**Hand-over: visit to a regional school-sport office**

The office runs drone racing in about sixty clubs and is putting out a tender for 400 aircraft a year. It wants a 3.5-inch FPV racing quadcopter, flown through video goggles. All aircraft must be alike, so that races are fair, and clubs must be able to repair them with hand tools and a soldering iron.

**What they already own, and we must fit**
- Packs: four-cell, 15.2 V, 1.1 Ah, 60 C, 84 g, 59 x 33 x 21 mm, with an XT60 and a five-way balance plug. Pupils pull the plug with 40 N and push it with 60 N.
- Goggles. Their matching camera is 20 mm wide, with two M2 threads a side, 6.4 mm apart. The video unit is 29 x 30 x 13 mm, on a 20 mm square of M2 threads.
- Transmitters on 868/915 MHz.
- Carrying cases with compartments of 250 x 210 x 160 mm. The aircraft goes in with its propellers and aerials on.

**What it must do**
- Weigh under 250 g ready to fly. Their sites allow no more.
- Lift at least five times its weight.
- Fly for six minutes at an average of 120 W.
- Let the pilot set the camera anywhere from level to at least 30 degrees up.
- Hold the control link in rolls and loops, and report its position, so that a lost aircraft can be found.
- Keep its pack on in a 5 m/s crash that stops it in 20 mm. Aerials should survive knocks against gates.
- Work outdoors in dry weather up to 30 C.
- Need only one small key for changing propellers and setting the camera.

Price counts for a good part of the score: they expect a middle-priced aircraft, neither a toy nor a professional's machine.

We have the usual choice of machining, sheet work, moulding, printing, casting, finishing and board assembly, in house or nearby, and good catalogue suppliers.

**Design reasoning**

**What racing and crashing ask**

The pack alone takes 84 g of the 250 g allowed, so I set a budget of 235 g and question every added piece. Six minutes at 120 W is 12 Wh, and the pack holds 15.2 x 1.1 = 16.7 Wh. In the specified crash the deceleration is 5² / (2 x 0.02) = 625 m/s², and the pack pulls with 0.084 x 625 = 53 N. The other loads are thrust, and the 40 N and 60 N at the power plug.

**Four discs in one case**

A 3.5-inch propeller sweeps 88.8 mm. A square layout at the case's shorter limit has 210 - 89 = 121 mm between shafts. Its blade tips would graze the camera cage's sleeves on the front posts: the centres are 48 mm apart, and the two radii add up to 44.4 + 3.7 mm. So I spread the motors sideways: 134 mm apart in front, 130 mm behind, and 96 mm fore and aft. Neighbouring discs stay 7.2 mm apart. The closest fixed piece is the tail holder's sleeve, 3.6 mm from the rear blade tips.

**Thrust, torque and the arms**

Each propeller should give 4.3 N at 35,000 rpm for 30 mN m; that thrust is an estimate to be tested. A bought 1504 outrunner of 3,800 rpm per volt gives 2.5 mN m an ampere, so it needs 12 A, its rating. Its 16 A peak gives 40 mN m for 30 s. A reducer would add mass for nothing, since the motor already turns at the propeller's speed. Two 2 x 5 x 2.5 mm bearings carry the shaft, and a clip under the lower one takes the thrust. Two M2 screws 5 mm apart drive the propeller, with 0.040 / 0.005 = 8 N on each.

The arms are 3 mm thick. Where they meet the body, 4.3 N on a 50 mm lever bends a section about 12 mm wide: 4.3 x 50 / (12 x 3² / 6) = 12 MPa.

Separate arms would be cheaper to replace, but need a second plate to clamp them. One of 31 x 125 x 1.5 mm weighs about 9 g. I keep body and arms in one piece, and accept that a broken arm means stripping the aircraft.

Both plates are routed from 3K twill carbon and epoxy plate. Phenolic laminate routes cleanly and insulates, but it is several times less stiff, and splits sooner. Taken as only 7 mm wide all along, a phenolic arm of 7,000 MPa would bend 4.3 x 50³ / (3 x 7,000 x 7 x 3³ / 12) = 1.6 mm at full thrust. Carbon, at about 50,000 MPa, bends 0.2 mm. It conducts, so the boards stand clear of it and the phase wires run in PTFE. It also shades and detunes aerials, and the nose dipole crosses 4 mm below it.

**A 20 mm bay**

Two boards, a speed controller below a flight controller, stand on silicone grommets and end 12 mm above the plate. The 13 mm video unit on top of them would need 25 mm. Behind them, on 3 mm spacers, it ends at 16 mm. That allows 20 mm posts, with the receiver taped under the top plate. Slots in the bottom plate let air in below.

The pack lies on top. Under the belly the aircraft would land on it.

**Pointing the camera and aerials**

The upper camera screws are the pivot. The lower pair runs in arc slots whose ends stop the camera at 0 and 35 degrees. Friction holds the angle: with only 50 N on each lower screw and a coefficient of 0.2, they hold 2 x 50 x 0.2 x 6.4 = 128 mN m. In the crash the 8.2 g camera pulls with 5.1 N, less than 10 mm from the pivot, or under 51 mN m. As it tilts, its lower rear edge dips 1.3 mm below the plate's top, so the nose has a window.

A single dipole is deaf along its own axis. I use two at right angles, one across the nose and one upright at the left side. The satellite receiver leans back 25 degrees in a visor over the camera, and the video aerial leans back 30 degrees, so both come close to upright when the aircraft flies fast with its nose down.

**Firm holders and soft ones**

The camera cage, visor, nose clip and belly skid are sintered in PA12. At 400 a year, the cage's curved cheeks, cross slots and tie groove would ask for a mould with several slides; powder needs none. The nose clip's saddle is 28 mm long, so it crosses the 18 mm window and bears on 5 mm of plate at each end.

The side clamp and tail mount must fold in a knock and spring back, so they are moulded in TPU. Their 3.8 mm bores grip the 4 mm posts. The tail mount's sleeves stand at 30 degrees to its mast, so they are moulded full and drilled in a jig; only the mast's bore needs a slide.

**Plug, leads and pack**

The XT60 stands on two feet of the camera cage. A tie draws its grip recess on to a rib, which takes the pull: 40 N on 9 x 0.5 mm is 9 MPa. The battery leads run round the stack, so that the plug's movement stays off the solder joints. Phase wires lie flat on the arms. The receiver's wires and aerial leads have slack, so the top plate can be lifted 35 mm with the receiver connected.

Four motors at their peak could draw 64 A, against 60 A for the XT60 and 66 A for the pack. The flight controller therefore limits the total to 60 A. There is no fuse; pulling the plug is the hard stop. But the plug stands in the 134 - 89 = 45 mm between the front propellers, where no hand may go while they turn. So the pilot disarms first, and the flight controller stops the motors, as it also does when the link is lost.

A 15 mm strap rated at 150 N goes round the pack and the top plate, and a hook-and-loop pad is there to stop the pack from sliding.

**Building and mending**

Motors go on first. Their M2 x 5 screws enter the feet by 2 mm; a 6 mm screw would reach the windings, which start at 2.6 mm. Then come the skid, stack screws, video unit, posts, nose, boards, soft holders, top plate and visor. Propellers follow, and the pack is last. Every screw takes a 1.5 mm hex key. Changing a motor also needs six solder joints: three undone and three made.

**Check against the brief**

- Case: met, 223 x 185 x 144 mm.
- All alike: to be tested. One build serves all 400, but the spread in weight and thrust must be measured.
- Their equipment: the mounts match, with 20 mm and 6.4 mm at the camera and a 20 mm square for the video unit. The office must still tell us its transmitters' radio protocol.
- Under 250 g: missed. I estimate 257 g with wires and carbon plates. With the clubs' pack fixed, more than 7 g must come out elsewhere before any aircraft is released. It has to be worked out how far the 28 g bottom plate can be thinned or opened and still survive crashes. The model still lacks this saving.
- Five times its weight: to be tested. 4 x 4.3 N against 2.52 N is 6.8.
- Six minutes at 120 W: to be tested. It uses 72% of the pack's nominal energy.
- Camera angle: met, 0 to 35 degrees.
- Link and position: to be tested in flight, as the carbon close above the nose dipole may weaken it.
- Pack in a crash: to be tested. The strap has 150 N against 53 N, but the top plate sees about 54 MPa. Head-on, the pad must take 53 / (25 x 50) = 0.04 MPa in shear; its rating is still needed.
- Plug forces: to be tested. The bearing faces are lightly loaded; the wall behind them is not yet proven, and its bending under the pull must be worked out.
- Knocks to aerials: to be tested. The nose lands on its dipole, and the side dipole reaches 61.5 mm below the plate's top, so it must bend aside at every landing. Before release, either its life in repeated bending is worked out or it is mounted higher.
- Air at 30 C: to be tested. I estimate 98 C in the speed controller's copper at 60 A.
- One key: met for propellers and camera.
- Repair by clubs: met, with hand tools and an iron, though a new bottom plate is a full rebuild.
- Fitness to fly: to be tested. The carbon arms bend 0.2 mm at full thrust, against 1.6 mm in phenolic, but no aircraft is released until the weight is met.
- Middle price: not costed. Parts and labour at 400 a year must be priced before we bid.

design.py (build123d, millimetres) builds the pieces and their assembly, and ends with product, the parts list, where each made piece names the folder of its shop programs. Its other words: bodies: what moves as one, the first standing still; joins: how the copies of a body hold; joints: a tree, each at 0 in the pose drawn; holds_by: the pair that keeps a setting, or hand, or load; flexible: thin and springy; stops: copies that meet at the end of a range; cables: drawn only; order: each copy with the way it comes from, and how far; show: about six seconds of the product at work; yearly: how many are made in a year; spec: the ratings, loads, sizes and flows of such a product; drives: what moves each axis; balances: it walks, flies, swims or balances. Part 1 of 2:

FILE: design.py
"""3.5-inch FPV quadcopter: x to its left, y aft, z up. Frame sizes count from the top of the bottom plate."""
from math import atan, cos, degrees, pi, radians, sin, tan

from build123d import *


HOVER = 61.5  # top of the bottom plate, with the lower tip of the side dipole on the floor
DECK = Pos(0, 0, HOVER)
UP = (Align.CENTER, Align.CENTER, Align.MIN)
DOWN = (Align.CENTER, Align.CENTER, Align.MAX)

# Screws and cable ties
M2, M2_PITCH, M2_CLEAR, M2_PRINTED = 2, 0.4, 2.2, 2.4
HEAD_D, THIN_HEAD, LOW_HEAD, CAP_HEAD, HEX_KEY = 3.8, 0.8, 1.4, 2, 1.5
CAMERA_SCREW, SHORT_SCREW, FRAME_SCREW, STACK_SCREW, PROP_SCREW = 4, 5, 8, 16, 8
NUT_FLATS, NUT_H, FLANGE_D, FLANGE_T = 4, 1.6, 6, 0.8
INSERT_D, INSERT_L, INSERT_DEPTH = 3, 4, 5.8  # the insert's body and its hole; the knurl, which melts into the wall, is left off
TIE_W, TIE_T, TIE_HEAD = 2.5, 1, (5, 3.6, 4.7)

# Frame
PLATE_T, TOP_T = 3, 1.5
POST_D, POST_H, POST_CHAMFER, POST_THREAD, POST_DRILL = 4, 20, 0.3, 5.6, 1.6
FRONT_POST, MID_POST, REAR_POST = (14, -48.4), (12.5, -1), (13.7, 45)
FRONT_MOTOR, REAR_MOTOR = (67, -48), (65, 48)
FRONT_SWEEP, REAR_SWEEP = -4, 8
NOSE_Y, NOSE_HALF, BODY_HALF, WAIST_HALF = -78.4, 16.9, 15.4, 14.3
NOSE_SCREW = (12.8, -71)  # from below, into inserts in the camera cage
CAMERA_WINDOW_Y, CAMERA_WINDOW = -60.9, (18, 18.8)
NOSE = [(7.4, NOSE_Y, 6), (10.7, -76.1, 3), (NOSE_HALF, -77.4, 3.8)]  # corners: x, y, radius
PAD = [(-5.6, 10, 5), (0.3, 8.5, 7), (9.4, 10.7, 4)]  # one side of a motor pad, along and across its arm
PAD_NOTCH = (7.2, 0, 7)
TOP_Z = POST_H + TOP_T
LOBE_R = 4.3
STRAP_SLOT_X, STRAP_SLOT_Y, STRAP_SLOT = 5.8, -25.5, (15, 3)

# Boards
STACK_Y, STACK_PITCH, BOARD_HOLE = -21.2, 20, 3  # 20 x 20 stack pattern, holes for M2 grommets
ESC_W, ESC_L, ESC_T, ESC_Z, ESC_TAB = 29.6, 30.4, 1.6, 2.4, 1.6
PHASE_PITCH, SCALLOP_R = 3.3, 0.6
PHASE_X = ESC_W / 2 + ESC_TAB - 2
ESC_FRONT, ESC_REAR, ESC_END_HALF, ESC_EAR = -19, 27.4, 8.6, (-12.2, 22.8)  # tabs for the logic supply, the capacitor and the battery leads
BATTERY_PADS, ESC_SOCKET, CAPACITOR_AT = [(-5.4, 17), (-9.4, 25.1)], (5.2, 20.8), (-2, 23)  # minus, plus
FC_W, FC_T, FC_Z, BOARD_R = 29, 1.2, 8, 3.5
FC_TOP_SOCKET, FC_REAR_SOCKET_X = (4, -11.6), 2
RX_W, RX_L, RX_T, RX_Y, TAPE_T = 22, 20, 0.8, -17.5, 1
RX_Z, RX_COAX, RX_SOCKET = POST_H - TAPE_T, (6.5, 7), (-4, -6.7)
GROMMET_D, GROMMET_BORE, GROMMET_H = 4.5, 1.8, 4.4
TOP_NUT_Z = NUT_H + 2 * GROMMET_H  # nuts on the upper grommets keep the stack down
SPACER_D, SPACER_H = 4, 3
VTX_W, VTX_L, VTX_H, VTX_Y = 29, 30, 13, 23
CAPACITOR_D, CAPACITOR_L, CAPACITOR_PITCH = 8, 11.5, 3.5

# Motor: 15 x 4 stator, nine teeth, twelve poles
MOTOR_PCD, FOOT_D, FOOT_H, CLIP_RELIEF = 12, 3.8, 2.2, 5
BELL_D, RING_Z, RING_H, RING_WALL, RIM_H, SEAT_Z, SEAT_D = 19.4, 2.6, 5, 0.9, 0.8, 12, 7.6
SPOKES, SPOKE_W = 6, 2
STATOR_D, STATOR_H, STATOR_Z, TEETH, TOOTH_W, POLES, AIR_GAP = 15, 4, 3.6, 9, 1.5, 12, 0.2
TUBE_D, TUBE_H, BEARING_D, BEARING_W, SHAFT_D = 6.2, 8.4, 5, 2.5, 2
BEARING_Z = (1.2, TUBE_H - BEARING_W)
WASHER_T, CLIP_T, CLIP_GROOVE = 0.25, 0.4, 1.5
CLIP_Z = BEARING_Z[0] - WASHER_T - CLIP_T

# Propeller: 3.5 x 2.2 inch, T-mount, 1.5 bore and two M2 holes 5 apart
HUB_D, HUB_H, STUD_D, PROP_PITCH, BLADES, SCREW_PHASE, ROOT_FILLET = 10.6, 5.5, 1.5, 5, 3, 15, 0.6
BLADE_PITCH, ROOT_ANGLE, CAMBER, TRAILING_EDGE = 56, 32, 0.03, 0.25
BLADE = [  # radius; chord; thickness; height of the section's centre, which rises as far as thrust and centrifugal force balance
    (3.8, 6.2, 2.3, 2.9),
    (9, 8.8, 1.8, 3.15),
    (14, 11.6, 1.45, 3.4),
    (19, 12.6, 1.2, 3.5),
    (24, 12.1, 1, 3.55),
    (29, 10.6, 0.85, 3.55),
    (34, 8.7, 0.7, 3.5),
    (39, 6.6, 0.6, 3.45),
    (42.5, 4.8, 0.5, 3.4),
    (44.4, 2.2, 0.4, 3.4),
]

# Camera and its cage
CAMERA_W, CAMERA_H, CAMERA_FRONT, CAMERA_BACK, CAMERA_HOLES, CAMERA_TAPPED = 20, 18, 2.5, 8.5, 6.4, 4
LENS_D, LENS_L, GLASS_D, GLASS_DEPTH, HOOD_D = 16, 9.6, 11, 3, 18
PIVOT_Y, PIVOT_Z, TILT = -59.8, 12.8, 17
TILT_MAX = 35
CHEEK_T, CHEEK_WEB, CHIN_H, CHIN_Y = 3.3, 1.5, 2.8, -73.2
CHEEK = [  # height; its front; its outer face at the front and half way back
    (0, -75.6, 16.4, 16.6),
    (3, -75.6, 15.9, 15.6),
    (6, -75.8, 15.8, 13.5),
    (9, -75, 14.9, 12.7),
    (12.5, -70.4, 13, 12.6),
    (15.5, -65.6, 12.6, 13),
    (18, -61, 12.6, 13.8),
    (POST_H, -55.8, 12.7, 14.9),
]
SLEEVE_R, SLEEVE_BORE = 3.7, POST_D + 0.4

# Visor and satellite module
VISOR_W, VISOR_T, VISOR_L, VISOR_TILT, VISOR_EAR = 15.8, 6, 17, 25, 3
VISOR = Pos(0, -66.4, 31.4) * Rot(-VISOR_TILT, 0, 0)  # its upper front edge
PATCH, PATCH_T, PATCH_Y, GNSS_T = 12, 2, 8.7, 2.4
LOOM_WAY_X, LOOM_WAY = -3, (5.6, 3.6)  # passes a four-way JST SH plug, 5 x 2.8

# Battery and its XT60 plug
PACK_W, PACK_H, PACK_NOSE, PACK_SHOULDER, PACK_REAR, PAD_T = 33, 21, -19, -13.5, 39.6, 1.5
PACK_Z, PAD_Y = TOP_Z + PAD_T, 13
STRAP_Y, STRAP_W, STRAP_T = 17, 15, 0.8  # round the pack and the top plate
XT_W, XT_T, XT_PITCH, XT_H, XT_GRIP, XT_MATE, XT_PIN = 15.6, 8, 7.2, 15.6, 8, 7, 3.5  # XT60 standard
RECESS_X, RECESS_W, RECESS_H, RECESS_DEPTH = -0.9, 10, 4.6, 0.5  # the finger grip on each half
XT_Y, XT_Z, PLUG_TIE_Z, WALL_T, WALL_GAP = -42.5, 7.5, 11.9, 2, 0.3
BALANCE = Pos(0, -25, 25.6) * Rot(32, 0, 0)
BALANCE_WAYS, BALANCE_PITCH = 5, 1.6

# Aerials
DIPOLE_HALF, ROD_D, TIP_D, TIP_L, TEE_D, TEE_HALF, STUB_L, STUB_D = 72, 1.9, 4.2, 14.5, 5, 22.3, 10, 4.6
NOSE_DIPOLE, SIDE_DIPOLE, STUB_ANGLE = (0, -66, -7.2), (22.3, 2.6, DIPOLE_HALF - HOVER), 238
GRIP = 0.2  # the soft holders' bores are so much smaller than the posts and the stem
CLAMP_SLEEVE_R, CLAMP_SLIT, CLAMP_TIE_Z, CLAMP_OUT, STUB_SLOT = 3.5, 1.6, (4.1, 15.9), 4.5, 2.8
WIRE_WAY_X, WIRE_WAY = 16.9, (3.4, 1.2)  # the rear motor's wires pass under the clamp
SADDLE_X, SADDLE_HALF, SADDLE_L, SADDLE_H = 6, 3.1, 28, 3  # the nose dipole's ties and its saddle
MAST = Pos(0, 44.8, 7.8) * Rot(-30, 0, 0)  # the foot of the video aerial's stem
MAST_D, MAST_L, MAST_FLOOR, MAST_HOLE = 7, 41.5, 1.3, 2.6
STEM_D, STEM_L, CAP_D, CAP_L = 4, 52, 16.8, 19.5
TAIL_SLEEVE_R, TAIL_SLEEVE_H, BRIDGE_T, BRIDGE_Y = 3.4, 7.5, 4, 49.6
SKID_T, SKID_FLOOR, CLIP_BASE = 2.5, 1, 1.8


def pair(point):
    """A point and its mirror image across the aircraft."""
    return [point, (-point[0], *point[1:])]


def both_sides(corners):
    """The corners of one side, front to rear, closed by those of the other."""
    return [*corners, *[(-x, y, r) for x, y, r in reversed(corners) if x]]


def rounded(corners):
    """A face through corners (x, y, radius)."""
    with BuildSketch(mode=Mode.PRIVATE) as sketch:
        Polygon(*[c[:2] for c in corners], align=None)
        for x, y, r in corners:
            if r:
                fillet(sketch.vertices().sort_by_distance((x, y, 0))[0], r)
    face = sketch.face()
    return face if face.normal_at().Z > 0 else -face


def band(corners, thick):
    """The face of a strap that lies round an outline."""
    with BuildSketch(mode=Mode.PRIVATE) as sketch:
        add(rounded(corners))
        offset(amount=thick)
        add(rounded(corners), mode=Mode.SUBTRACT)
    return sketch.face()


def tie_room(corners):
    """The groove or tunnel for a cable tie round an outline."""
    with BuildPart(mode=Mode.PRIVATE) as room:
        extrude(band(corners, TIE_T + 0.8), amount=TIE_W / 2 + 0.25, both=True)
    return room.part


def square_pattern(y):
    return [(sx * STACK_PITCH / 2, y + sy * STACK_PITCH / 2) for sy in (-1, 1) for sx in (1, -1)]


def on_arm(motor, sweep, along, across, radius):
    p = (Pos(*motor) * Rot(0, 0, sweep) * Pos(along, across)).position
    return p.X, p.Y, radius


def motor_pad(motor, sweep):
    corners = [*[(u, -v, r) for u, v, r in PAD], PAD_NOTCH, *reversed(PAD)]
    return [on_arm(motor, sweep, *c) for c in corners]


def xt_outline(play=0):
    """Section of an XT60 housing, keyed by two cut corners."""
    w, t, key = XT_W / 2 + play, XT_T / 2 + play, 2.4
    return [(-w, -t, 0.5), (w - key, -t, 0.5), (w, key - t, 0.5), (w, t - key, 0.5), (w - key, t, 0.5), (-w, t, 0.5)]


POSTS = [*pair(FRONT_POST), *pair(MID_POST), *pair(REAR_POST)]
STACK_HOLES, VTX_HOLES = square_pattern(STACK_Y), square_pattern(VTX_Y)
# name, centre, heading of its arm, sense (1: anticlockwise from above), heading of its first blade
ROTORS = [
    ("front left", FRONT_MOTOR, FRONT_SWEEP, 1, 5),
    ("front right", pair(FRONT_MOTOR)[1], 180 - FRONT_SWEEP, -1, 205),
    ("rear right", pair(REAR_MOTOR)[1], 180 - REAR_SWEEP, 1, 6),
    ("rear left", REAR_MOTOR, REAR_SWEEP, -1, 174),
]
STATORS = [Pos(*centre) * Rot(0, 0, arm) for _, centre, arm, _, _ in ROTORS]
BELLS = [Pos(*centre) * Rot(0, 0, blade - sense * SCREW_PHASE) for _, centre, _, sense, blade in ROTORS]
PROPS = [Pos(*centre, SEAT_Z) * Rot(0, 0, blade) for _, centre, _, _, blade in ROTORS]
FEET = [(MOTOR_PCD / 2 * cos(radians(a)), MOTOR_PCD / 2 * sin(radians(a))) for a in range(45, 360, 90)]
MOTOR_HOLES = [tuple((place * Pos(*foot)).position)[:2] for place in STATORS for foot in FEET]
PROP_HOLES = pair((PROP_PITCH / 2, 0))
CAMERA = Pos(0, PIVOT_Y, PIVOT_Z) * Rot(-TILT, 0, 0)
LENS_Z = -CAMERA_HOLES / 2
CAMERA_THREADS = [(side, z) for z in (0, -CAMERA_HOLES) for side in (1, -1)]
XT_RECESSES = [(RECESS_X, side * XT_T / 2, XT_GRIP / 2) for side in (1, -1)]
# What each cable tie is drawn round, and where it lies
CLAMP_LOOP = [(-3.6, -4.2, 0.6), (4, -3.9, 3.8), (4, 5.2, 4), (-3.6, 3.1, 0.6)]
NOSE_LOOP = both_sides([(1.75, -TEE_D / 2, TEE_D / 2 - 0.01), (SADDLE_HALF, 1.2, 0), (SADDLE_HALF, -PLATE_T - NOSE_DIPOLE[2], 0.6)])
PLUG_LOOP = [xt_outline()[0], *[(RECESS_X + side * (RECESS_W - 1) / 2, -XT_T / 2 - WALL_GAP - WALL_T + TIE_T, 0.5) for side in (-1, 1)], *xt_outline()[2:]]
CLAMP_TIES = [Pos(*SIDE_DIPOLE[:2], z) for z in CLAMP_TIE_Z]
NOSE_TIES = [Pos(*p) * Rot(90, 90, 0) for p in pair((SADDLE_X, *NOSE_DIPOLE[1:]))]
PLUG_TIE_AT = Pos(0, XT_Y, PLUG_TIE_Z)


# ---------------------------------------------------------------- routed plates
def make_bottom_plate():
    side = [
        *NOSE,
        (NOSE_HALF, -51.4, 8),
        on_arm(FRONT_MOTOR, FRONT_SWEEP, -14.5, -3.1, 14),
        *motor_pad(FRONT_MOTOR, FRONT_SWEEP),
        on_arm(FRONT_MOTOR, FRONT_SWEEP, -14.5, 3.4, 14),
        (BODY_HALF, -39, 7),
        (BODY_HALF, -5, 4), (16.4, MID_POST[1], 5), (BODY_HALF, 3, 4),
        (BODY_HALF, 36.6, 12),
        on_arm(REAR_MOTOR, REAR_SWEEP, -11.5, -6.9, 8),
        *motor_pad(REAR_MOTOR, REAR_SWEEP),
        on_arm(REAR_MOTOR, REAR_SWEEP, -13, 4.6, 10),
        (27, 47.9, 30), (12, 48.7, 8), (0, 46.5, 20),
    ]
    with BuildPart() as plate:
        with BuildSketch():
            add(rounded(both_sides(side)))
            with Locations((0, CAMERA_WINDOW_Y)):
                RectangleRounded(*CAMERA_WINDOW, 1.5, mode=Mode.SUBTRACT)  # the camera dips into this window as it tilts
            for y, length in ((STACK_Y, 26), ((STACK_Y + VTX_Y) / 2, 11), (VTX_Y, 26)):
                with Locations((0, y)):
                    RectangleRounded(7.4, length, 2, mode=Mode.SUBTRACT)  # air for the stack and the video unit
        extrude(amount=-PLATE_T)
        with Locations(*POSTS, *STACK_HOLES, *VTX_HOLES, *MOTOR_HOLES, *pair(NOSE_SCREW)):
            Hole(M2_CLEAR / 2)
        with Locations(*STATORS):
            Hole(CLIP_RELIEF / 2)
    return plate.part


def make_top_plate():
    side = [(7.5, -49.1, 1.2), (10.6, -52.7, 2), (18.3, -52.7, 4.2), (18.3, -45.4, 3), (WAIST_HALF, -41.5, 6),
            (WAIST_HALF, -6.5, 5), (16.6, MID_POST[1], 6), (WAIST_HALF, 4.5, 5),
            (WAIST_HALF, 38, 5), (17.5, 42.6, 3), (17.5, 48.6, 3.6), (10, 48.6, 3), (7, 46, 3)]
    with BuildPart() as plate:
        with BuildSketch():
            add(rounded(both_sides(side)))
            with Locations((0, XT_Y)):
                add(rounded([(x, y, 0.8) for x, y, _ in xt_outline(0.4)]), mode=Mode.SUBTRACT)
            with Locations(*pair((STRAP_SLOT_X, STRAP_SLOT_Y))):
                SlotOverall(*STRAP_SLOT, rotation=90, mode=Mode.SUBTRACT)
        extrude(amount=TOP_T)
        with Locations(*POSTS, *pair((11.3, -41.6))):
            Hole(M2_CLEAR / 2)
    return plate.part


def make_post():
    with BuildPart() as post:
        Cylinder(POST_D / 2, POST_H, align=UP)
        chamfer(post.edges().filter_by(GeomType.CIRCLE), POST_CHAMFER)
        with Locations((0, 0, POST_H / 2)):
            Hole(POST_DRILL / 2)
        with Locations((0, 0, 0), (0, 0, POST_H - POST_THREAD)):
            Cylinder(M2 / 2, POST_THREAD, align=UP, mode=Mode.SUBTRACT)
    return post.part


# ---------------------------------------------------------------- printed holders
def lower_screw(tilt):
    """Where the camera's lower screws lie (y, z) at that tilt."""
    return PIVOT_Y - CAMERA_HOLES * sin(radians(tilt)), PIVOT_Z - CAMERA_HOLES * cos(radians(tilt))


def make_camera_cage():
    inner, outer = CAMERA_W / 2, CAMERA_W / 2 + CHEEK_T
    (post_x, post_y), wall_y = FRONT_POST, XT_Y - XT_T / 2 - WALL_GAP
    with BuildPart() as cheek:
        for z, front, nose_x, waist_x in CHEEK:  # each cheek flares into a skirt below and a sleeve behind
            round_y, sleeve = front + 0.14 * (post_y - front), (post_x + 3, post_y - 1.9)
            with BuildSketch(Plane.XY.offset(z)):
                with BuildLine():
                    Polyline(sleeve, FRONT_POST, (inner + 0.6, post_y), (inner, post_y - 1), (inner, (front + round_y) / 2))
                    add(Edge.make_spline([(inner, (front + round_y) / 2), ((inner + nose_x) / 2, front), (nose_x, round_y), (waist_x, (round_y + sleeve[1]) / 2), sleeve],
                                         parameters=[0, 1.4, 3.4, 7, 10.5]))
                make_face()
        loft()
        with Locations(FRONT_POST):
            Cylinder(SLEEVE_R, POST_H, align=UP)
        for x, r in ((inner + CHEEK_WEB, 2.2), (outer + 4, 3.1)):  # recess for the screw heads
            with BuildSketch(Plane.YZ.offset(x)):
                (y0, z0), (y1, z1) = lower_screw(0), lower_screw(TILT_MAX)
                add(rounded([(PIVOT_Y + r, PIVOT_Z + 1.5 * r, r), (y0 + r, z0 - 1.3 * r, r), (y1 - 1.5 * r, z1 - 0.7 * r, r), (PIVOT_Y - 0.8 * r, PIVOT_Z + 0.7 * r, 0.3 * r)]))
        loft(mode=Mode.SUBTRACT)
    with BuildPart() as cage:
        with BuildSketch():
            add(rounded(both_sides([*NOSE, (NOSE_HALF, NOSE_SCREW[1] + 0.5, 0)])))
        extrude(amount=CHIN_H)
        fillet([e for e in cage.edges().group_by(Axis.Z)[-1] if e.center().Y < NOSE_SCREW[1]], 1.2)
        with Locations((0, CHIN_Y + 5, 0)):
            Box(CAMERA_W, 10, 2 * CHIN_H, align=UP, mode=Mode.SUBTRACT)
        add(cheek.part)
        mirror(cheek.part, Plane.YZ)
        # The XT60 stands on two feet, which take the push of plugging in. A tie holds its grip recess on a rib, which takes the pull
        with Locations((0, wall_y, 0)):
            Box(2 * post_x, WALL_T, PLUG_TIE_Z - TIE_W / 2 - 0.25, align=(Align.CENTER, Align.MAX, Align.MIN))
            with Locations(*pair((XT_W / 2 - 0.6, 0, 0))):
                Box(2.6, 3.8, XT_Z, align=(Align.CENTER, Align.MIN, Align.MIN))
            with Locations((RECESS_X, 0, 0)):
                Box(RECESS_W - 1, WALL_T, PLUG_TIE_Z + TIE_W, align=(Align.CENTER, Align.MAX, Align.MIN))
            with Locations((RECESS_X, 0, XT_Z + XT_GRIP / 2)):
                Box(RECESS_W - 1, WALL_GAP + RECESS_DEPTH, RECESS_H - 0.6, align=(Align.CENTER, Align.MIN, Align.CENTER))
        add(PLUG_TIE_AT * tie_room(PLUG_LOOP), mode=Mode.SUBTRACT)
        with Locations(*pair(FRONT_POST)):
            Hole(SLEEVE_BORE / 2)
        with Locations(*pair(NOSE_SCREW)):
            Cylinder(INSERT_D / 2, INSERT_DEPTH, align=UP, mode=Mode.SUBTRACT)
        with BuildSketch(Plane.YZ):  # pivot hole, and the slot whose ends stop the tilt
            with Locations((PIVOT_Y, PIVOT_Z)):
                Circle(M2_PRINTED / 2)
            with BuildLine(mode=Mode.PRIVATE):
                play = degrees((M2_PRINTED - M2) / 2 / CAMERA_HOLES)
                swing = ThreePointArc(lower_screw(play), lower_screw(TILT_MAX / 2), lower_screw(TILT_MAX - play))
            SlotArc(swing, M2_PRINTED)
        extrude(amount=outer, both=True, mode=Mode.SUBTRACT)
    return cage.part


def make_visor():
    post_x, post_y = FRONT_POST
    with BuildPart() as visor:
        with BuildPart(mode=Mode.ADD) as peak:
            with Locations(VISOR):
                Box(VISOR_W, VISOR_L, VISOR_T, align=(Align.CENTER, Align.MIN, Align.MAX))
            fillet(peak.edges(), 0.7)
            with Locations((0, -50, TOP_Z)):
                Box(30, 10, 10, align=(Align.CENTER, Align.MIN, Align.CENTER), mode=Mode.SUBTRACT)
            with Locations(*pair((VISOR_W / 2 + 0.5, -51, TOP_Z))):
                Box(2, 5, 5, align=DOWN, mode=Mode.SUBTRACT)  # clear of the top plate's ears
        with BuildPart(mode=Mode.ADD) as ears:
            with BuildSketch(Plane.XY.offset(TOP_Z)):
                add(rounded(both_sides([(VISOR_W / 2 - 0.4, -58, 0), (8.4, -53.6, 3.6), (post_x + LOBE_R + 0.3, post_y - LOBE_R + 0.2, 4.1),
                                        (post_x + LOBE_R, post_y + LOBE_R - 0.6, 3.7), (11.2, post_y + LOBE_R - 0.6, 3), (7, -50, 3)])))
            extrude(amount=VISOR_EAR)
            fillet(ears.edges().group_by(Axis.Z)[-1], 0.6)
            for rise, out, aft in ((0, 10.2, -51.4), (1.5, VISOR_W / 2 - 0.5, -55.2)):  # each ear ramps up into the peak's edge
                with BuildSketch(Plane.XY.offset(TOP_Z + VISOR_EAR + rise)):
                    Polygon((VISOR_W / 2 - 1, -55.8), (out, (aft - 55.8) / 2 + 0.2), (VISOR_W / 2 - 1, aft), align=None)
            mirror(loft(), Plane.YZ)
        with Locations(*pair((*FRONT_POST, TOP_Z))):
            Hole(M2_PRINTED / 2)
        with Locations(VISOR):
            with Locations((0, PATCH_Y, 2)):
                Box(PATCH + 0.3, PATCH + 0.3, PATCH_T + GNSS_T + 2, align=DOWN, mode=Mode.SUBTRACT)
            with Locations((LOOM_WAY_X, PATCH_Y + PATCH / 2, -PATCH_T - 0.8)):  # open downward through the pocket's floor and rear wall
                Box(LOOM_WAY[0], 2 * LOOM_WAY[1], VISOR_T, align=DOWN, mode=Mode.SUBTRACT)
        with BuildSketch(Plane(VISOR * Pos(0, 0, -VISOR_T / 2) * Rot(90, 0, 0))):
            RectangleRounded(10, 3.2, 0.5)
        extrude(amount=-0.3, mode=Mode.SUBTRACT)
    return visor.part


def make_nose_clip():
    y, (screw_x, screw_y) = NOSE_DIPOLE[1], NOSE_SCREW
    with BuildPart() as clip:
        with BuildSketch(Plane.XY.offset(-PLATE_T)):
            with Locations((0, screw_y)):
                SlotCenterToCenter(2 * screw_x, 5)
        extrude(amount=-CLIP_BASE)
        with BuildSketch(Plane.XZ.offset(TEE_D / 2 + 0.3 - y)):  # rib
            add(rounded(both_sides([(screw_x - 2.2, -PLATE_T, 0), (screw_x - 2.2, -PLATE_T - CLIP_BASE - 0.6, 0), (5, -PLATE_T - 3.2, 4)])))
        extrude(amount=3.6)
        # Two ties draw the dipole into a saddle. The nose lands on it, so it spans the camera's window and bears on the plate at both ends
        with Locations((0, y, -PLATE_T)):
            Box(SADDLE_L, 2 * SADDLE_HALF, SADDLE_H, align=DOWN)
        with Locations(NOSE_DIPOLE):
            Cylinder(TEE_D / 2, 2 * TEE_HALF, rotation=(0, 90, 0), mode=Mode.SUBTRACT)
            Cylinder(STUB_D / 2 + 0.3, STUB_L, rotation=(-90, 0, 0), align=UP, mode=Mode.SUBTRACT)  # room for the dipole's stub
        for place in NOSE_TIES:
            add(place * tie_room(NOSE_LOOP), mode=Mode.SUBTRACT)
        with Locations(*pair((screw_x, screw_y, -PLATE_T))):
            Hole(M2_PRINTED / 2)
        with Locations(*pair((screw_x, screw_y, -PLATE_T - CLIP_BASE))):
            Cylinder(HEAD_D / 2 + 0.3, SADDLE_H, align=DOWN, mode=Mode.SUBTRACT)  # room for the screws' heads
    return clip.part


def make_belly_skid():
    (x, front), (_, rear), (post_x, post_y) = STACK_HOLES[0], STACK_HOLES[2], MID_POST
    with BuildPart() as skid:
        with BuildSketch():
            add(rounded(both_sides([(5, rear - 2.4, 2), (6.8, front - 3.2, 2.8), (x + 3.2, front - 3.2, 3), (x + 3.2, -22, 1), (14.5, -20.8, 1),
                                    (14.5, -5.8, 1), (13.4, -4.6, 0.4), (post_x + 3.1, -3, 1.5), (post_x + 3.1, post_y + 3.1, 3), (post_x - 3.1, post_y + 3.1, 3), (7, -5, 2)])))
        extrude(amount=SKID_T)
        with Locations(*[(*p, SKID_T) for p in (*STACK_HOLES, *pair(MID_POST))]):
            Hole(M2_PRINTED / 2)
        with Locations(*STACK_HOLES, *pair(MID_POST)):
            Cylinder(HEAD_D / 2 + 0.3, SKID_T - SKID_FLOOR, align=UP, mode=Mode.SUBTRACT)
    return skid.part


# ---------------------------------------------------------------- soft holders, which fold in a crash
def make_side_clamp():
    x, y, z = SIDE_DIPOLE
    with BuildPart() as clamp:
        with BuildSketch():
            add(rounded([(MID_POST[0], y - 5, 0), (x + CLAMP_OUT, y - 4.4, 3.6), (x + CLAMP_OUT, y + 5.9, 4.5), (14.5, 5, 3), (MID_POST[0] - 2, MID_POST[1] + 2, 0)]))
            with Locations(MID_POST):
                Circle(CLAMP_SLEEVE_R)
        extrude(amount=POST_H)
        fillet(clamp.edges().filter_by(Plane.XY), 0.4)
        with Locations((*MID_POST, POST_H)):
            Hole((POST_D - GRIP) / 2)
        with Locations((x, y, POST_H)):  # the jaws are bent open for the dipole, and two ties draw them shut
            Hole(TEE_D / 2)
            Box(2 * CLAMP_OUT, CLAMP_SLIT, POST_H, align=(Align.MIN, Align.CENTER, Align.MAX), mode=Mode.SUBTRACT)
        for place in CLAMP_TIES:
            add(place * tie_room(CLAMP_LOOP), mode=Mode.SUBTRACT)
            with Locations(place * Pos(CLAMP_LOOP[0][0], 0)):
                Box(TIE_T + 0.8, 20, TIE_W + 0.5, align=(Align.MAX, Align.CENTER, Align.CENTER), mode=Mode.SUBTRACT)
        with Locations(Pos(x, y, z) * Rot(0, 0, STUB_ANGLE)):  # the stub snaps through a slot in the front jaw
            Cylinder(STUB_D / 2, STUB_L, rotation=(0, 90, 0), align=UP, mode=Mode.SUBTRACT)
        with BuildSketch(Plane.XY.offset(z)):
            Polygon((x, y), (x + 8 * cos(radians(STUB_ANGLE)), y + 8 * sin(radians(STUB_ANGLE))), (x + 7, y - 7), (x + 7, y), align=None)
        extrude(amount=STUB_SLOT / 2, both=True, mode=Mode.SUBTRACT)
        with Locations((WIRE_WAY_X, y, 0)):
            Box(WIRE_WAY[0], 20, WIRE_WAY[1], align=UP, mode=Mode.SUBTRACT)
    return clamp.part


def make_tail_mount():
    """Drawn along its mast, from the foot of the aerial's stem."""
    (post_x, post_y), half, top = REAR_POST, BRIDGE_T / 2, Plane(MAST.inverse() * Pos(0, 0, POST_H))
    with BuildPart() as mount:
        with BuildSketch(top):  # the bridge bows aft to meet the mast
            add(rounded(both_sides([(0, BRIDGE_Y - half, 8), (post_x, post_y - half, 0), (post_x, post_y + half, 0), (0, BRIDGE_Y + half, 8)])))
            with Locations(*pair(REAR_POST)):
                Circle(TAIL_SLEEVE_R)
                Circle((POST_D - GRIP) / 2, mode=Mode.SUBTRACT)
        extrude(amount=TAIL_SLEEVE_H, dir=-top.z_dir)
        with Locations((0, 0, -MAST_FLOOR)):
            Cylinder(MAST_D / 2, MAST_L + MAST_FLOOR, rotation=(0, 0, 90), align=UP)
        fillet(mount.edges().sort_by(Axis.Z)[-1], 0.5)
        Cylinder((STEM_D - GRIP) / 2, MAST_L, align=UP, mode=Mode.SUBTRACT)  # the stem stands on a floor, through which its lead and plug pass
        Cylinder(MAST_HOLE / 2, MAST_FLOOR, align=DOWN, mode=Mode.SUBTRACT)
    return mount.part


# ---------------------------------------------------------------- bought: the propellers
def blade_section(row, sense):
    """The aerofoil of a blade at one radius, with its centre on the blade's axis."""
    radius, chord, thick, height = row
    angle = min(degrees(atan(BLADE_PITCH / (2 * pi * radius))), ROOT_ANGLE)

    def skin(u, side):  # u runs from the leading edge to the trailing edge
        half = 1.3 * (thick - TRAILING_EDGE / 3) * u ** 0.5 * (1 - u) + TRAILING_EDGE / 2 * u
        return chord * (0.43 - u), chord * CAMBER * (4 * u * (1 - u) - 0.75) + side * half

    stations = (0.02, 0.1, 0.3, 0.6, 1)
    with BuildSketch(mode=Mode.PRIVATE) as section:
        with BuildLine():
            outline = Spline(*[skin(u, 1) for u in reversed(stations)], skin(0, 0), *[skin(u, -1) for u in stations])
            Line(outline @ 1, outline @ 0)
        make_face()
    return Plane((radius, 0, height), x_dir=(0, sense, 0), z_dir=(sense, 0, 0)) * Rot(0, 0, angle) * section.face()


def make_propeller(sense):
    with BuildPart() as blade:
        loft([blade_section(row, sense) for row in BLADE])
    with BuildPart() as propeller:
        Cylinder(HUB_D / 2, HUB_H, align=UP)
        fillet(propeller.edges().filter_by(GeomType.CIRCLE), 0.3)
        with PolarLocations(0, BLADES):
            add(blade.part)
        fillet([e for e in propeller.edges(Select.NEW) if e.length > 2 * TRAILING_EDGE], ROOT_FILLET)
        with Locations(Pos(0, 0, HUB_H) * Rot(0, 0, -sense * SCREW_PHASE)):
            Hole(STUD_D / 2 + 0.02)
            with Locations(*PROP_HOLES):
                Hole(M2_CLEAR / 2)
    return propeller.part


def make_propeller_ccw():
    return make_propeller(1)


def make_propeller_cw():
    return make_propeller(-1)


# ---------------------------------------------------------------- bare boards
PHASE_Y = [(k - 2.5) * PHASE_PITCH for k in range(6)]


def make_speed_controller():
    w, l, tab, (ear_x, ear_y) = ESC_W / 2, ESC_L / 2, 3 * PHASE_PITCH, ESC_EAR
    side = [(ESC_END_HALF, ESC_FRONT, 1.5), (ESC_END_HALF, -l, 1), (w, -l, BOARD_R), (w, -tab, 0.6), (w + ESC_TAB, -tab, 0.5),
            (w + ESC_TAB, tab, 0.5), (w, tab, 0.6), (w, l, BOARD_R), (ESC_END_HALF, l, 1)]
    with BuildPart() as board:
        with BuildSketch():
            add(rounded([*side, (ESC_END_HALF, ESC_REAR, 1.5), (ear_x, ESC_REAR, 1), (ear_x, ear_y, 1), (-ESC_END_HALF, ear_y, 1), *[(-x, y, r) for x, y, r in reversed(side)]]))
            with Locations(*[p for y in PHASE_Y for p in pair((w + ESC_TAB, y))]):
                Circle(SCALLOP_R, mode=Mode.SUBTRACT)
        extrude(amount=ESC_T)
        with Locations(*square_pattern(0)):
            Hole(BOARD_HOLE / 2)
    return board.part


def make_flight_controller():
    with BuildPart() as board:
        with BuildSketch():
            RectangleRounded(FC_W, FC_W, BOARD_R)
        extrude(amount=FC_T)
        with Locations(*square_pattern(0)):
            Hole(BOARD_HOLE / 2)
    return board.part


def make_receiver():
    with BuildPart() as board:
        with BuildSketch():
            RectangleRounded(RX_W, RX_L, 1)
        extrude(amount=RX_T)
    return board.part


# ---------------------------------------------------------------- bought: the motor
def ring(outer, inner, height):
    with BuildPart() as part:
        Cylinder(outer / 2, height, align=UP)
        Hole(inner / 2)
    return part.part


def make_motor_base():
    with BuildPart() as base:
        with BuildSketch():
            Circle(TUBE_D / 2 + 0.6)
            with PolarLocations(0, 2, 45, 180):
                Rectangle(MOTOR_PCD, 2.4)
            with Locations(*FEET):
                Circle(FOOT_D / 2)
        extrude(amount=FOOT_H)
        Cylinder(TUBE_D / 2 + 0.5, STATOR_Z, align=UP)
        Cylinder(TUBE_D / 2, TUBE_H, align=UP)
        Hole(BEARING_D / 2 - 0.4)
        Cylinder(BEARING_D / 2, BEARING_Z[0] + BEARING_W, align=UP, mode=Mode.SUBTRACT)
        with Locations((0, 0, BEARING_Z[1])):
            Cylinder(BEARING_D / 2, BEARING_W, align=UP, mode=Mode.SUBTRACT)
        with Locations(*FEET):
            Hole(M2 / 2)
    return base.part


def make_motor_stator():
    with BuildPart() as stator:
        with BuildSketch(Plane.XY.offset(STATOR_Z)):
            Circle(STATOR_D / 2)
            Circle(STATOR_D / 2 - 0.5, mode=Mode.SUBTRACT)
            with PolarLocations(STATOR_D / 2, TEETH, 180 / TEETH):
                Rectangle(2, 1.2, mode=Mode.SUBTRACT)
            with PolarLocations(STATOR_D / 4, TEETH):
                Rectangle(STATOR_D / 2 - 0.4, TOOTH_W)
            Circle(TUBE_D / 2 + 0.9)
            Circle(TUBE_D / 2, mode=Mode.SUBTRACT)
        extrude(amount=STATOR_H)
    return stator.part


def make_motor_winding():
    with BuildPart() as coil:
        for k, (wide, over) in enumerate(((2.6, 0.7), (3.1, 1), (3.5, 0.8), (3.8, 1))):
            with BuildSketch(Plane.YZ.offset(4.1 + 0.6 * k)):
                with Locations((0, STATOR_Z + STATOR_H / 2)):
                    RectangleRounded(wide, STATOR_H + 2 * over, 1.1)
                    Rectangle(TOOTH_W, STATOR_H, mode=Mode.SUBTRACT)
            extrude(amount=0.6)
    with BuildPart() as winding:
        with PolarLocations(0, TEETH):
            add(coil.part)
        with Locations((0, 0, STATOR_Z + STATOR_H + 0.1)):
            add(ring(8.8, 7, 0.4))  # crossovers and star point
    return winding.part


def make_motor_bell():
    r, rim = BELL_D / 2, RING_Z + RING_H
    with BuildPart() as bell:
        with BuildSketch(Plane.XZ):
            add(rounded([(SHAFT_D / 2, TUBE_H, 0), (1.6, TUBE_H, 0), (1.6, 9.3, 0), (7.7, 9.3, 0.8), (7.7, rim, 0), (r - 0.15, rim, 0), (r, rim + 0.15, 0),
                         (r, rim + RIM_H, 0), (r - 1.2, SEAT_Z - 1.3, 3), (SEAT_D / 2 + 0.1, SEAT_Z - 0.5, 0), (SEAT_D / 2, SEAT_Z, 0), (SHAFT_D / 2, SEAT_Z, 0)]))
        revolve(axis=Axis.Z)
        with BuildSketch(Plane.XY.offset(rim + RIM_H)):
            with PolarLocations(0, SPOKES):
                half = 10 * tan(radians(180 / SPOKES))
                add(rounded([(SPOKE_W, 0, 3.2), (SPOKE_W + 10, -half, 0), (SPOKE_W + 10, half, 0)]))
        extrude(amount=SEAT_Z, mode=Mode.SUBTRACT)
        with Locations(*PROP_HOLES):
            Hole(M2 / 2)
    return bell.part


def make_motor_flux_ring():
    with BuildPart() as flux:
        with Locations((0, 0, RING_Z)):
            add(ring(BELL_D, BELL_D - 2 * RING_WALL, RING_H))
        chamfer(flux.edges().filter_by(GeomType.CIRCLE).group_by(SortBy.RADIUS)[-1], 0.15)
    return flux.part


def make_motor_magnets():
    outer, inner = BELL_D / 2 - RING_WALL, STATOR_D / 2 + AIR_GAP
    with BuildPart() as magnets:
        with BuildSketch(Plane.XY.offset(STATOR_Z)):
            Circle(outer)
            Circle(inner, mode=Mode.SUBTRACT)
            with PolarLocations(outer - 1.2, POLES):
                Rectangle(2, 0.8, mode=Mode.SUBTRACT)  # only the adhesive joins the poles
        extrude(amount=STATOR_H)
    return magnets.part


def make_motor_shaft():
    with BuildPart() as shaft:
        with Locations((0, 0, CLIP_Z - 0.4)):
            Cylinder(SHAFT_D / 2, SEAT_Z - CLIP_Z + 0.4, align=UP)
        with Locations((0, 0, SEAT_Z)):
            Cylinder(STUD_D / 2, HUB_H - 0.5, align=UP)
        chamfer(shaft.edges().group_by(Axis.Z)[-1], 0.3)
        with Locations((0, 0, CLIP_Z)):
            add(ring(SHAFT_D + 1, CLIP_GROOVE, CLIP_T), mode=Mode.SUBTRACT)
    return shaft.part


def make_motor_clip():
    with BuildPart() as clip:
        add(ring(4, CLIP_GROOVE, CLIP_T))
        with Locations((2, 0)):
            Box(4, 1.2, 2, mode=Mode.SUBTRACT)
    return clip.part


# ---------------------------------------------------------------- bought: video, aerials, battery
def make_camera():
    with BuildPart() as camera:
        with BuildSketch(Plane.XZ.offset(CAMERA_FRONT)) as section:
            with Locations((0, LENS_Z)):
                Rectangle(CAMERA_W, CAMERA_H)
            chamfer(section.vertices(), 3)
        extrude(amount=-CAMERA_FRONT - CAMERA_BACK)
        chamfer(camera.edges().group_by(Axis.Y)[-1], 1.5)
        chamfer(camera.edges().group_by(Axis.Y)[0], 0.6)
        with Locations(Pos(0, 0, LENS_Z) * Rot(90, 0, 0)):
            Cylinder(HOOD_D / 2, LENS_L, align=UP)
            with Locations((0, 0, LENS_L - 0.4)):
                add(ring(LENS_D, LENS_D - 0.8, 1), mode=Mode.SUBTRACT)
                add(ring(LENS_D - 2, LENS_D - 2.8, 1), mode=Mode.SUBTRACT)
            with Locations((0, 0, LENS_L - GLASS_DEPTH)):
                Cylinder(GLASS_D / 2, GLASS_DEPTH, align=UP, mode=Mode.SUBTRACT)
        with BuildSketch(Plane.XZ.offset(LENS_L)):  # the hood's two petals
            with Locations((0, LENS_Z)):
                Circle(HOOD_D / 2)
                Circle(LENS_D / 2, mode=Mode.SUBTRACT)
                Rectangle(11, HOOD_D + 1, mode=Mode.INTERSECT)
        extrude(amount=1)
        for side, z in CAMERA_THREADS:
            with Locations(Pos(side * CAMERA_W / 2, 0, z) * Rot(0, 90, 0)):
                Cylinder(M2 / 2, 2 * CAMERA_TAPPED, mode=Mode.SUBTRACT)
    return camera.part


def make_lens():
    with BuildPart() as lens:
        with BuildSketch(Plane.XZ):
            with BuildLine():
                Polyline((0, 1.8), (0, 0), (GLASS_D / 2, 0), (GLASS_D / 2, 0.4))
                TangentArc((0, 1.8), (GLASS_D / 2, 0.4), tangent=(1, 0))
            make_face()
        revolve(axis=Axis.Z)
    return lens.part


def make_video_unit():
    with BuildPart() as unit:
        with BuildSketch():
            RectangleRounded(VTX_W, VTX_L, 2.5)
        extrude(amount=VTX_H)
        chamfer(unit.edges().group_by(Axis.Z)[-1], 0.5)
        with Locations((0, 0, VTX_H)):
            with GridLocations(2.4, 0, 7, 1):
                Box(1.2, VTX_L - 6, 2, mode=Mode.SUBTRACT)  # cooling ribs
        with BuildSketch(Plane.YZ.offset(VTX_W / 2)):
            with Locations((8, 7), (8, 5)):
                SlotOverall(4, 1.1)
            with Locations((-3, 4)):
                SlotOverall(8.4, 2.6)  # USB-C
        extrude(amount=-2, mode=Mode.SUBTRACT)
        with Locations(*square_pattern(0)):
            Cylinder(M2 / 2, 5, align=UP, mode=Mode.SUBTRACT)
        with Locations(*[(sx * 12.3, sy * 12.8, VTX_H) for sx in (1, -1) for sy in (1, -1)]):
            Cylinder(1.2, 1.6, mode=Mode.SUBTRACT)  # its lid's screws
    return unit.part


def make_video_aerial():
    with BuildPart() as aerial:
        with BuildSketch(Plane.XZ):
            add(rounded([(0, 0, 0), (STEM_D / 2, 0, 0.3), (STEM_D / 2, STEM_L, 0), (CAP_D / 2, STEM_L, 0.7), (CAP_D / 2 - 0.7, STEM_L + CAP_L, 1.8), (0, STEM_L + CAP_L, 0)]))
        revolve(axis=Axis.Z)
    return aerial.part


def make_dipole():
    with BuildPart() as dipole:
        with BuildSketch(Plane.XZ):
            half = [(0, DIPOLE_HALF, 0), (TIP_D / 2, DIPOLE_HALF, TIP_D / 2 - 0.2), (TIP_D / 2, DIPOLE_HALF - TIP_L, 0.9), (ROD_D / 2, DIPOLE_HALF - TIP_L, 0),
                    (ROD_D / 2, TEE_HALF, 0), (TEE_D / 2, TEE_HALF, 0.6)]
            add(rounded([*half, *[(x, -z, r) for x, z, r in reversed(half)]]))
        revolve(axis=Axis.Z)
        with BuildSketch():
            add(rounded([(0, 0, 0), (STUB_L, 0, 0), (STUB_L, 1.6, 0.4), (STUB_L - 4, STUB_D / 2, 4), (0, STUB_D / 2, 0)]))
        revolve(axis=Axis.X)
    return dipole.part


def make_patch():
    with BuildPart() as patch:
        Box(PATCH, PATCH, PATCH_T, align=DOWN)
        chamfer(patch.edges().filter_by(Axis.Z), 0.4)
    return patch.part


def make_satellite_module():
    with BuildPart() as module:
        Box(PATCH, PATCH, 0.8, align=DOWN)
        Box(PATCH - 2, PATCH - 2, GNSS_T, align=DOWN)  # shield can
    return module.part


def make_battery():
    w = PACK_W / 2
    with BuildPart() as pack:
        with BuildSketch():
            add(rounded(both_sides([(0, PACK_NOSE - 1, 40), (w, PACK_SHOULDER - 2.5, 3.5), (w, PACK_REAR, 1)])))
        extrude(amount=PACK_H)
        fillet(pack.edges().filter_by(Plane.XY), 0.7)
    return pack.part


def make_balance_plug():
    with BuildPart() as plug:
        Box(BALANCE_WAYS * BALANCE_PITCH + 1, 3.4, 6.2, align=UP)
        Box(BALANCE_WAYS * BALANCE_PITCH + 2, 3.9, 0.9, align=UP)
        with GridLocations(BALANCE_PITCH, 0, BALANCE_WAYS, 1):
            with Locations((0, 0.4, 6.2)):
                Box(0.7, 0.7, 6, mode=Mode.SUBTRACT)
            with Locations((0, -1.7, 4.8)):
                Box(0.8, 1.2, 3.2, mode=Mode.SUBTRACT)
    return plug.part


def make_xt_plug():
    with BuildPart() as housing:
        with BuildSketch():
            add(rounded(xt_outline()))
        extrude(amount=XT_H)
        with BuildSketch(Plane.XY.offset(XT_H)):
            add(rounded(xt_outline(-0.9)))
        extrude(amount=-XT_MATE, mode=Mode.SUBTRACT)
        with Locations(*pair((XT_PITCH / 2, 0))):
            Hole(XT_PIN / 2)
        with Locations(*XT_RECESSES):
            Box(RECESS_W, 2 * RECESS_DEPTH, RECESS_H, mode=Mode.SUBTRACT)
    return housing.part


def make_xt_pin():
    with BuildPart() as pin:
        with Locations((0, 0, -3.6)):
            Cylinder(XT_PIN / 2, XT_H + 2.6, align=UP)
        fillet(pin.edges().group_by(Axis.Z)[-1], 0.8)
    return pin.part


def make_xt_socket():
    with BuildPart() as housing:
        with BuildSketch():
            add(rounded(xt_outline()))
        extrude(amount=XT_GRIP)
        with BuildSketch():
            add(rounded(xt_outline(-0.95)))
        extrude(amount=-XT_MATE + 0.2)
        with Locations(*pair((XT_PITCH / 2, 0, XT_GRIP))):
            CounterBoreHole(XT_PIN / 2 + 0.5, 2.9, 3)
        with Locations(*XT_RECESSES):
            Box(RECESS_W, 2 * RECESS_DEPTH, RECESS_H, mode=Mode.SUBTRACT)
    return housing.part


def make_xt_contact():
    with BuildPart() as contact:
        with Locations((0, 0, -XT_MATE + 0.2)):
            add(ring(XT_PIN + 1, XT_PIN, XT_MATE + XT_GRIP - 3.2))
        Cylinder(XT_PIN / 2 + 0.1, 2, align=UP)
    return contact.part


def make_battery_pad():
    with BuildPart() as pad:
        with BuildSketch():
            RectangleRounded(25, 50, 2)
            with Locations(*pair((MID_POST[0], MID_POST[1] - PAD_Y))):
                Circle(HEAD_D / 2 + 0.7, mode=Mode.SUBTRACT)
        extrude(amount=PAD_T)
    return pad.part


def make_battery_strap():
    w, top = PACK_W / 2, PACK_Z + PACK_H
    with BuildPart() as strap:
        with BuildSketch(Plane.XZ):
            add(band(both_sides([(WAIST_HALF + 0.1, POST_H, 0.1), (w, PACK_Z + 0.2, 1), (w, top, 0.7)]), STRAP_T))
        extrude(amount=STRAP_W / 2, both=True)
        with Locations((-w - STRAP_T, 0, PACK_Z + 4)):  # on the right side its end is drawn back through the buckle, and hooks on itself
            Box(STRAP_T, STRAP_W, PACK_H - 5, align=(Align.MAX, Align.CENTER, Align.MIN))
            Box(2, STRAP_W + 3, 5, align=(Align.MAX, Align.CENTER, Align.CENTER))
    return strap.part


def make_tape():
    with BuildPart() as tape:
        Box(8, RX_L - 2, TAPE_T, align=UP)
    return tape.part


def make_capacitor():
    with BuildPart() as can:
        Cylinder(CAPACITOR_D / 2, CAPACITOR_L, align=UP)
        fillet(can.edges().filter_by(GeomType.CIRCLE), 0.5)
    return can.part

# ---------------------------------------------------------------- bought: fasteners
def make_screw(length, head):
    with BuildPart() as screw:
        Cylinder(HEAD_D / 2, head, align=UP)
        fillet(screw.edges().group_by(Axis.Z)[-1], 0.3)
        Cylinder(M2 / 2, length, align=DOWN)
        chamfer(screw.edges().group_by(Axis.Z)[0], 0.24)
        with BuildSketch(Plane.XY.offset(head)):
            RegularPolygon(HEX_KEY / 2, 6, major_radius=False)
        extrude(amount=-0.7 * head, mode=Mode.SUBTRACT)
    return screw.part


def make_insert():
    with BuildPart() as insert:
        Cylinder(INSERT_D / 2, INSERT_L, align=DOWN)
        Hole(M2 / 2)
    return insert.part


def make_nut(flange=False):
    with BuildPart() as nut:
        with BuildSketch():
            RegularPolygon(NUT_FLATS / 2, 6, major_radius=False)
        extrude(amount=NUT_H)
        if flange:
            Cylinder(FLANGE_D / 2, FLANGE_T, align=UP)
        Hole(M2 / 2)
    return nut.part


def make_grommet(lip, board):
    with BuildPart() as grommet:
        Cylinder(GROMMET_D / 2, GROMMET_H, align=UP)
        fillet(grommet.edges().filter_by(GeomType.CIRCLE), 0.3)
        with Locations((0, 0, lip)):
            add(ring(GROMMET_D + 1, BOARD_HOLE, board), mode=Mode.SUBTRACT)
        Hole(GROMMET_BORE / 2)
    return grommet.part


def make_tie(corners, head):
    """A cable tie closed round an outline; its head stands on the outline at that place, along y."""
    with BuildPart() as tie:
        extrude(band(corners, TIE_T), amount=TIE_W / 2, both=True)
        with Locations(head):
            Box(*TIE_HEAD, align=(Align.CENTER, Align.MIN, Align.CENTER))
    return tie.part


FROM_BELOW = Rot(180, 0, 0)
XT_TOP = XT_Z + XT_H
XT_POLES = pair((XT_PITCH / 2, XT_Y))  # minus at the keyed end, then plus

if __name__ == "__main__":
    post, spacer, nut, top_nut, dipole = make_post(), ring(SPACER_D, M2_CLEAR, SPACER_H), make_nut(flange=True), make_nut(), make_dipole()
    lower_grommet, upper_grommet = make_grommet(ESC_Z - NUT_H, ESC_T), make_grommet(FC_Z - NUT_H - GROMMET_H, FC_T)
    clamp_tie, nose_tie = make_tie(CLAMP_LOOP, Pos(-1.2, 4.1) * Rot(0, 0, 15)), make_tie(NOSE_LOOP, Pos(SADDLE_HALF + 0.3, 0.6) * Rot(0, 0, -90))
    ccw, cw = make_propeller_ccw(), make_propeller_cw()
    base, stator, winding = make_motor_base(), make_motor_stator(), make_motor_winding()
    bell, flux_ring, magnets, shaft, clip = make_motor_bell(), make_motor_flux_ring(), make_motor_magnets(), make_motor_shaft(), make_motor_clip()
    outer_ring, inner_ring, washer = ring(BEARING_D, 3.4, BEARING_W), ring(3.3, SHAFT_D, BEARING_W), ring(3.2, SHAFT_D, WASHER_T)
    camera_screw, short_screw, frame_screw, stack_screw = (make_screw(length, LOW_HEAD) for length in (CAMERA_SCREW, SHORT_SCREW, FRAME_SCREW, STACK_SCREW))
    deck_screw, prop_screw, insert = make_screw(SHORT_SCREW, THIN_HEAD), make_screw(PROP_SCREW, CAP_HEAD), make_insert()
    xt_pin, xt_contact = make_xt_pin(), make_xt_contact()
    assembly = Compound(children=[
        DECK * make_bottom_plate(),  # Bottom plate-1
        DECK * Pos(0, 0, POST_H) * make_top_plate(),  # Top plate-1
        *[DECK * Pos(*p) * post for p in POSTS],  # Post
        DECK * make_camera_cage(),  # Camera cage-1
        DECK * make_visor(),  # Visor-1
        DECK * make_side_clamp(),  # Side aerial clamp-1
        DECK * MAST * make_tail_mount(),  # Tail aerial mount-1
        DECK * make_nose_clip(),  # Nose aerial clip-1
        DECK * Pos(0, 0, -PLATE_T - SKID_T) * make_belly_skid(),  # Belly skid-1
        *[DECK * Pos(*p) * spacer for p in VTX_HOLES],  # Spacer
        *[DECK * p * ccw for p in PROPS[0::2]],  # Propeller CCW
        *[DECK * p * cw for p in PROPS[1::2]],  # Propeller CW
        DECK * Pos(0, STACK_Y, ESC_Z) * make_speed_controller(),  # Speed controller board-1
        DECK * Pos(0, STACK_Y, FC_Z) * make_flight_controller(),  # Flight controller board-1
        DECK * Pos(0, RX_Y, RX_Z) * FROM_BELOW * make_receiver(),  # Receiver board-1
        *[DECK * p * base for p in STATORS],  # Motor base
        *[DECK * p * stator for p in STATORS],  # Motor stator
        *[DECK * p * winding for p in STATORS],  # Motor winding
        *[DECK * p * Pos(0, 0, z) * outer_ring for p in STATORS for z in BEARING_Z],  # Motor bearing outer ring
        *[DECK * p * Pos(0, 0, z) * inner_ring for p in BELLS for z in BEARING_Z],  # Motor bearing inner ring
        *[DECK * p * bell for p in BELLS],  # Motor bell
        *[DECK * p * flux_ring for p in BELLS],  # Motor flux ring
        *[DECK * p * magnets for p in BELLS],  # Motor magnets
        *[DECK * p * shaft for p in BELLS],  # Motor shaft
        *[DECK * p * Pos(0, 0, CLIP_Z + CLIP_T) * washer for p in BELLS],  # Motor washer
        *[DECK * p * Pos(0, 0, CLIP_Z) * clip for p in BELLS],  # Motor clip
        DECK * CAMERA * make_camera(),  # Camera-1
        DECK * CAMERA * Pos(0, GLASS_DEPTH - LENS_L, LENS_Z) * Rot(90, 0, 0) * make_lens(),  # Camera lens-1
        DECK * Pos(0, VTX_Y, SPACER_H) * make_video_unit(),  # Video transmitter-1
        DECK * MAST * make_video_aerial(),  # Video aerial-1
        DECK * Pos(*NOSE_DIPOLE) * Rot(0, 90, 0) * Rot(0, 0, 90) * dipole,  # Dipole-1
        DECK * Pos(*SIDE_DIPOLE) * Rot(0, 0, STUB_ANGLE) * dipole,  # Dipole-2
        DECK * VISOR * Pos(0, PATCH_Y, 0) * make_patch(),  # Satellite patch-1
        DECK * VISOR * Pos(0, PATCH_Y, -PATCH_T) * make_satellite_module(),  # Satellite module-1
        DECK * Pos(0, 0, PACK_Z) * make_battery(),  # Battery-1
        DECK * BALANCE * make_balance_plug(),  # Balance plug-1
        DECK * Pos(0, PAD_Y, TOP_Z) * make_battery_pad(),  # Battery pad-1
        DECK * Pos(0, STRAP_Y, 0) * make_battery_strap(),  # Battery strap-1
        DECK * Pos(0, XT_Y, XT_Z) * make_xt_plug(),  # XT60 plug-1
        *[DECK * Pos(*p, XT_Z) * xt_pin for p in XT_POLES],  # XT60 pin
        DECK * Pos(0, XT_Y, XT_TOP) * make_xt_socket(),  # XT60 socket-1
        *[DECK * Pos(*p, XT_TOP) * xt_contact for p in XT_POLES],  # XT60 contact
        DECK * Pos(0, STACK_Y, ESC_Z + ESC_T) * Pos(*CAPACITOR_AT) * make_capacitor(),  # Capacitor-1
        *[DECK * p * clamp_tie for p in CLAMP_TIES],  # Clamp tie
        *[DECK * p * nose_tie for p in NOSE_TIES],  # Nose tie
        DECK * PLUG_TIE_AT * make_tie(PLUG_LOOP, Pos(XT_W / 2 + 0.3, 0.8) * Rot(0, 0, -90)),  # Plug tie-1
        DECK * Pos(0, RX_Y, RX_Z) * make_tape(),  # Receiver tape-1
        *[DECK * Pos(*p) * nut for p in STACK_HOLES],  # Stack nut
        *[DECK * Pos(*p, NUT_H) * lower_grommet for p in STACK_HOLES],  # Lower grommet
        *[DECK * Pos(*p, NUT_H + GROMMET_H) * upper_grommet for p in STACK_HOLES],  # Upper grommet
        *[DECK * Pos(*p, TOP_NUT_Z) * top_nut for p in STACK_HOLES],  # Top nut
        *[DECK * Pos(*p) * FROM_BELOW * insert for p in pair(NOSE_SCREW)],  # Insert
        *[DECK * Pos(*p, -PLATE_T) * FROM_BELOW * short_screw for p in MOTOR_HOLES],  # Short screw
        *[DECK * Pos(*p, TOP_Z) * short_screw for p in pair(REAR_POST)],  # Short screw
        *[DECK * Pos(*p, TOP_Z) * deck_screw for p in pair(MID_POST)],  # Deck screw
        *[DECK * CAMERA * Pos(side * (CAMERA_W / 2 + CHEEK_WEB), 0, z) * Rot(0, side * 90, 0) * camera_screw for side, z in CAMERA_THREADS],  # Camera screw
        *[DECK * Pos(*p, -PLATE_T) * FROM_BELOW * frame_screw for p in POSTS[:2] + POSTS[4:] + VTX_HOLES],  # Frame screw
        *[DECK * Pos(*p, -PLATE_T - SKID_FLOOR) * FROM_BELOW * frame_screw for p in pair(MID_POST)],  # Frame screw
        *[DECK * Pos(*p, -PLATE_T - CLIP_BASE) * FROM_BELOW * frame_screw for p in pair(NOSE_SCREW)],  # Frame screw
        *[DECK * Pos(*p, TOP_Z + VISOR_EAR) * frame_screw for p in pair(FRONT_POST)],  # Frame screw
        *[DECK * Pos(*p, -PLATE_T - SKID_FLOOR) * FROM_BELOW * stack_screw for p in STACK_HOLES],  # Stack screw
        *[DECK * p * Pos(*hole, SEAT_Z + HUB_H) * prop_screw for p in BELLS for hole in PROP_HOLES],  # Propeller screw
    ])


def lead(d, finish, *corners, ends=("frame", "frame"), bend=8):
    """A cable along straight runs between corners, with bends of three diameters or more."""
    points = [Vector(*c) + Vector(0, 0, HOVER) for c in corners]
    runs = [b - a for a, b in zip(points, points[1:])]
    ways = [run.normalized() for run in runs]
    turns = [0, *[tan(radians(a.get_angle(b)) / 2) for a, b in zip(ways, ways[1:])], 0]
    through = [(points[0], ways[0])]
    for k in range(1, len(points) - 1):
        radius = min(bend * d, runs[k - 1].length / (turns[k - 1] + turns[k]), runs[k].length / (turns[k] + turns[k + 1]))
        through += [(points[k] - ways[k - 1] * radius * turns[k], ways[k - 1]), (points[k] + ways[k] * radius * turns[k], ways[k])]
    through.append((points[-1], ways[-1]))
    through = [now for now, then in zip(through, through[1:]) if (now[0] - then[0]).length > 0.2] + through[-1:]
    return {"d": d, "finish": finish,
            "through": [[ends[k > 0], [round(v, 2) for v in point], [round(v, 3) for v in way]] for k, (point, way) in enumerate(through)]}


def phase_wires():
    """Three wires side by side along each arm, then outside the stack and on to the top of their pads, where an iron reaches them."""
    wires, z, laid = [], PHASE_D / 2, PAD_TOP + 0.2 + PHASE_D / 2
    for side in (1, -1):
        for k in range(3):  # from the arms' roots on
            o = (k - 1) * PHASE_D
            to_pad = lambda y: [(PHASE_LANE + o, STACK_Y + y, laid + 0.8), (PHASE_X - 0.4, STACK_Y + y, laid)]
            forward = [(62.2, -47.4 + o, 1.4), (56, -46.2 + o, z), (PHASE_LANE + o, -41.8 + 0.9 * o, z), *to_pad(PHASE_Y[k])]
            aft = [(60.2, 47.6 - o, 1.4), (54, 47.6 - o, z), (VTX_LANE + o, 41.3 - 1.2 * o, z), (VTX_LANE + o, 15 + 0.2 * o, z),
                   (WIRE_WAY_X + o, 8 + 0.2 * o, z), (WIRE_WAY_X + o, -5.2, z), *to_pad(PHASE_Y[5 - k])]
            wires += [lead(PHASE_D, RED, *[(side * x, y, h) for x, y, h in way], bend=4) for way in (forward, aft)]
    return wires


def battery_leads():
    """From the XT60's pins round the right side of the stack to its rear: the bends keep the plug's movement off the joints."""
    z, over, ((minus_x, _), (plus_x, _)) = PAD_TOP + LEAD_D / 2, 7.1, XT_POLES
    minus, plus = [(x, STACK_Y + y, z) for x, y in BATTERY_PADS]
    return [lead(LEAD_D, BLACK, (minus_x - 0.6, XT_Y + 1.4, z + 0.4), (-0.5, -38.9, z + 0.4), (-16.3, -38.9, over - 0.4), (-16.3, minus[1], over), minus, bend=3.2),
            lead(LEAD_D, RED, (plus_x - 1.2, XT_Y + 1, z + 0.4), (-18.9, XT_Y + 1, over - 0.4), (-18.9, plus[1], over), plus, bend=3.6)]


def copies(name, numbers):
    return [f"{name}-{n}" for n in numbers]


def tapped(start, end, male=False):
    return {"male": male, "d": M2, "pitch": M2_PITCH, "from": list(start), "to": list(end)}


def screw(kind, length, material="titanium grade 5", lock="thread lock"):
    """Titanium where a screw passes through the plates: it saves 4 g, and does not corrode on carbon."""
    return {"bought": f"{kind} socket screw M2x{length}, {material}, black, {lock}", "material": material, "finish": "blackened steel" if material == "steel" else "#303134 anodised",
            "threads": [tapped((0, 0, 0), (0, 0, -length), True)]}


def grommet(board):
    return {"bought": f"silicone grommet M2, {GROMMET_D} x {GROMMET_H}, for a 3 mm hole in a {board} mm board", "material": "silicone", "finish": YELLOW, "grams": 0.06}


def printed(folder, finish):
    return {"folder": folder, "material": PRINTED, "finish": finish}
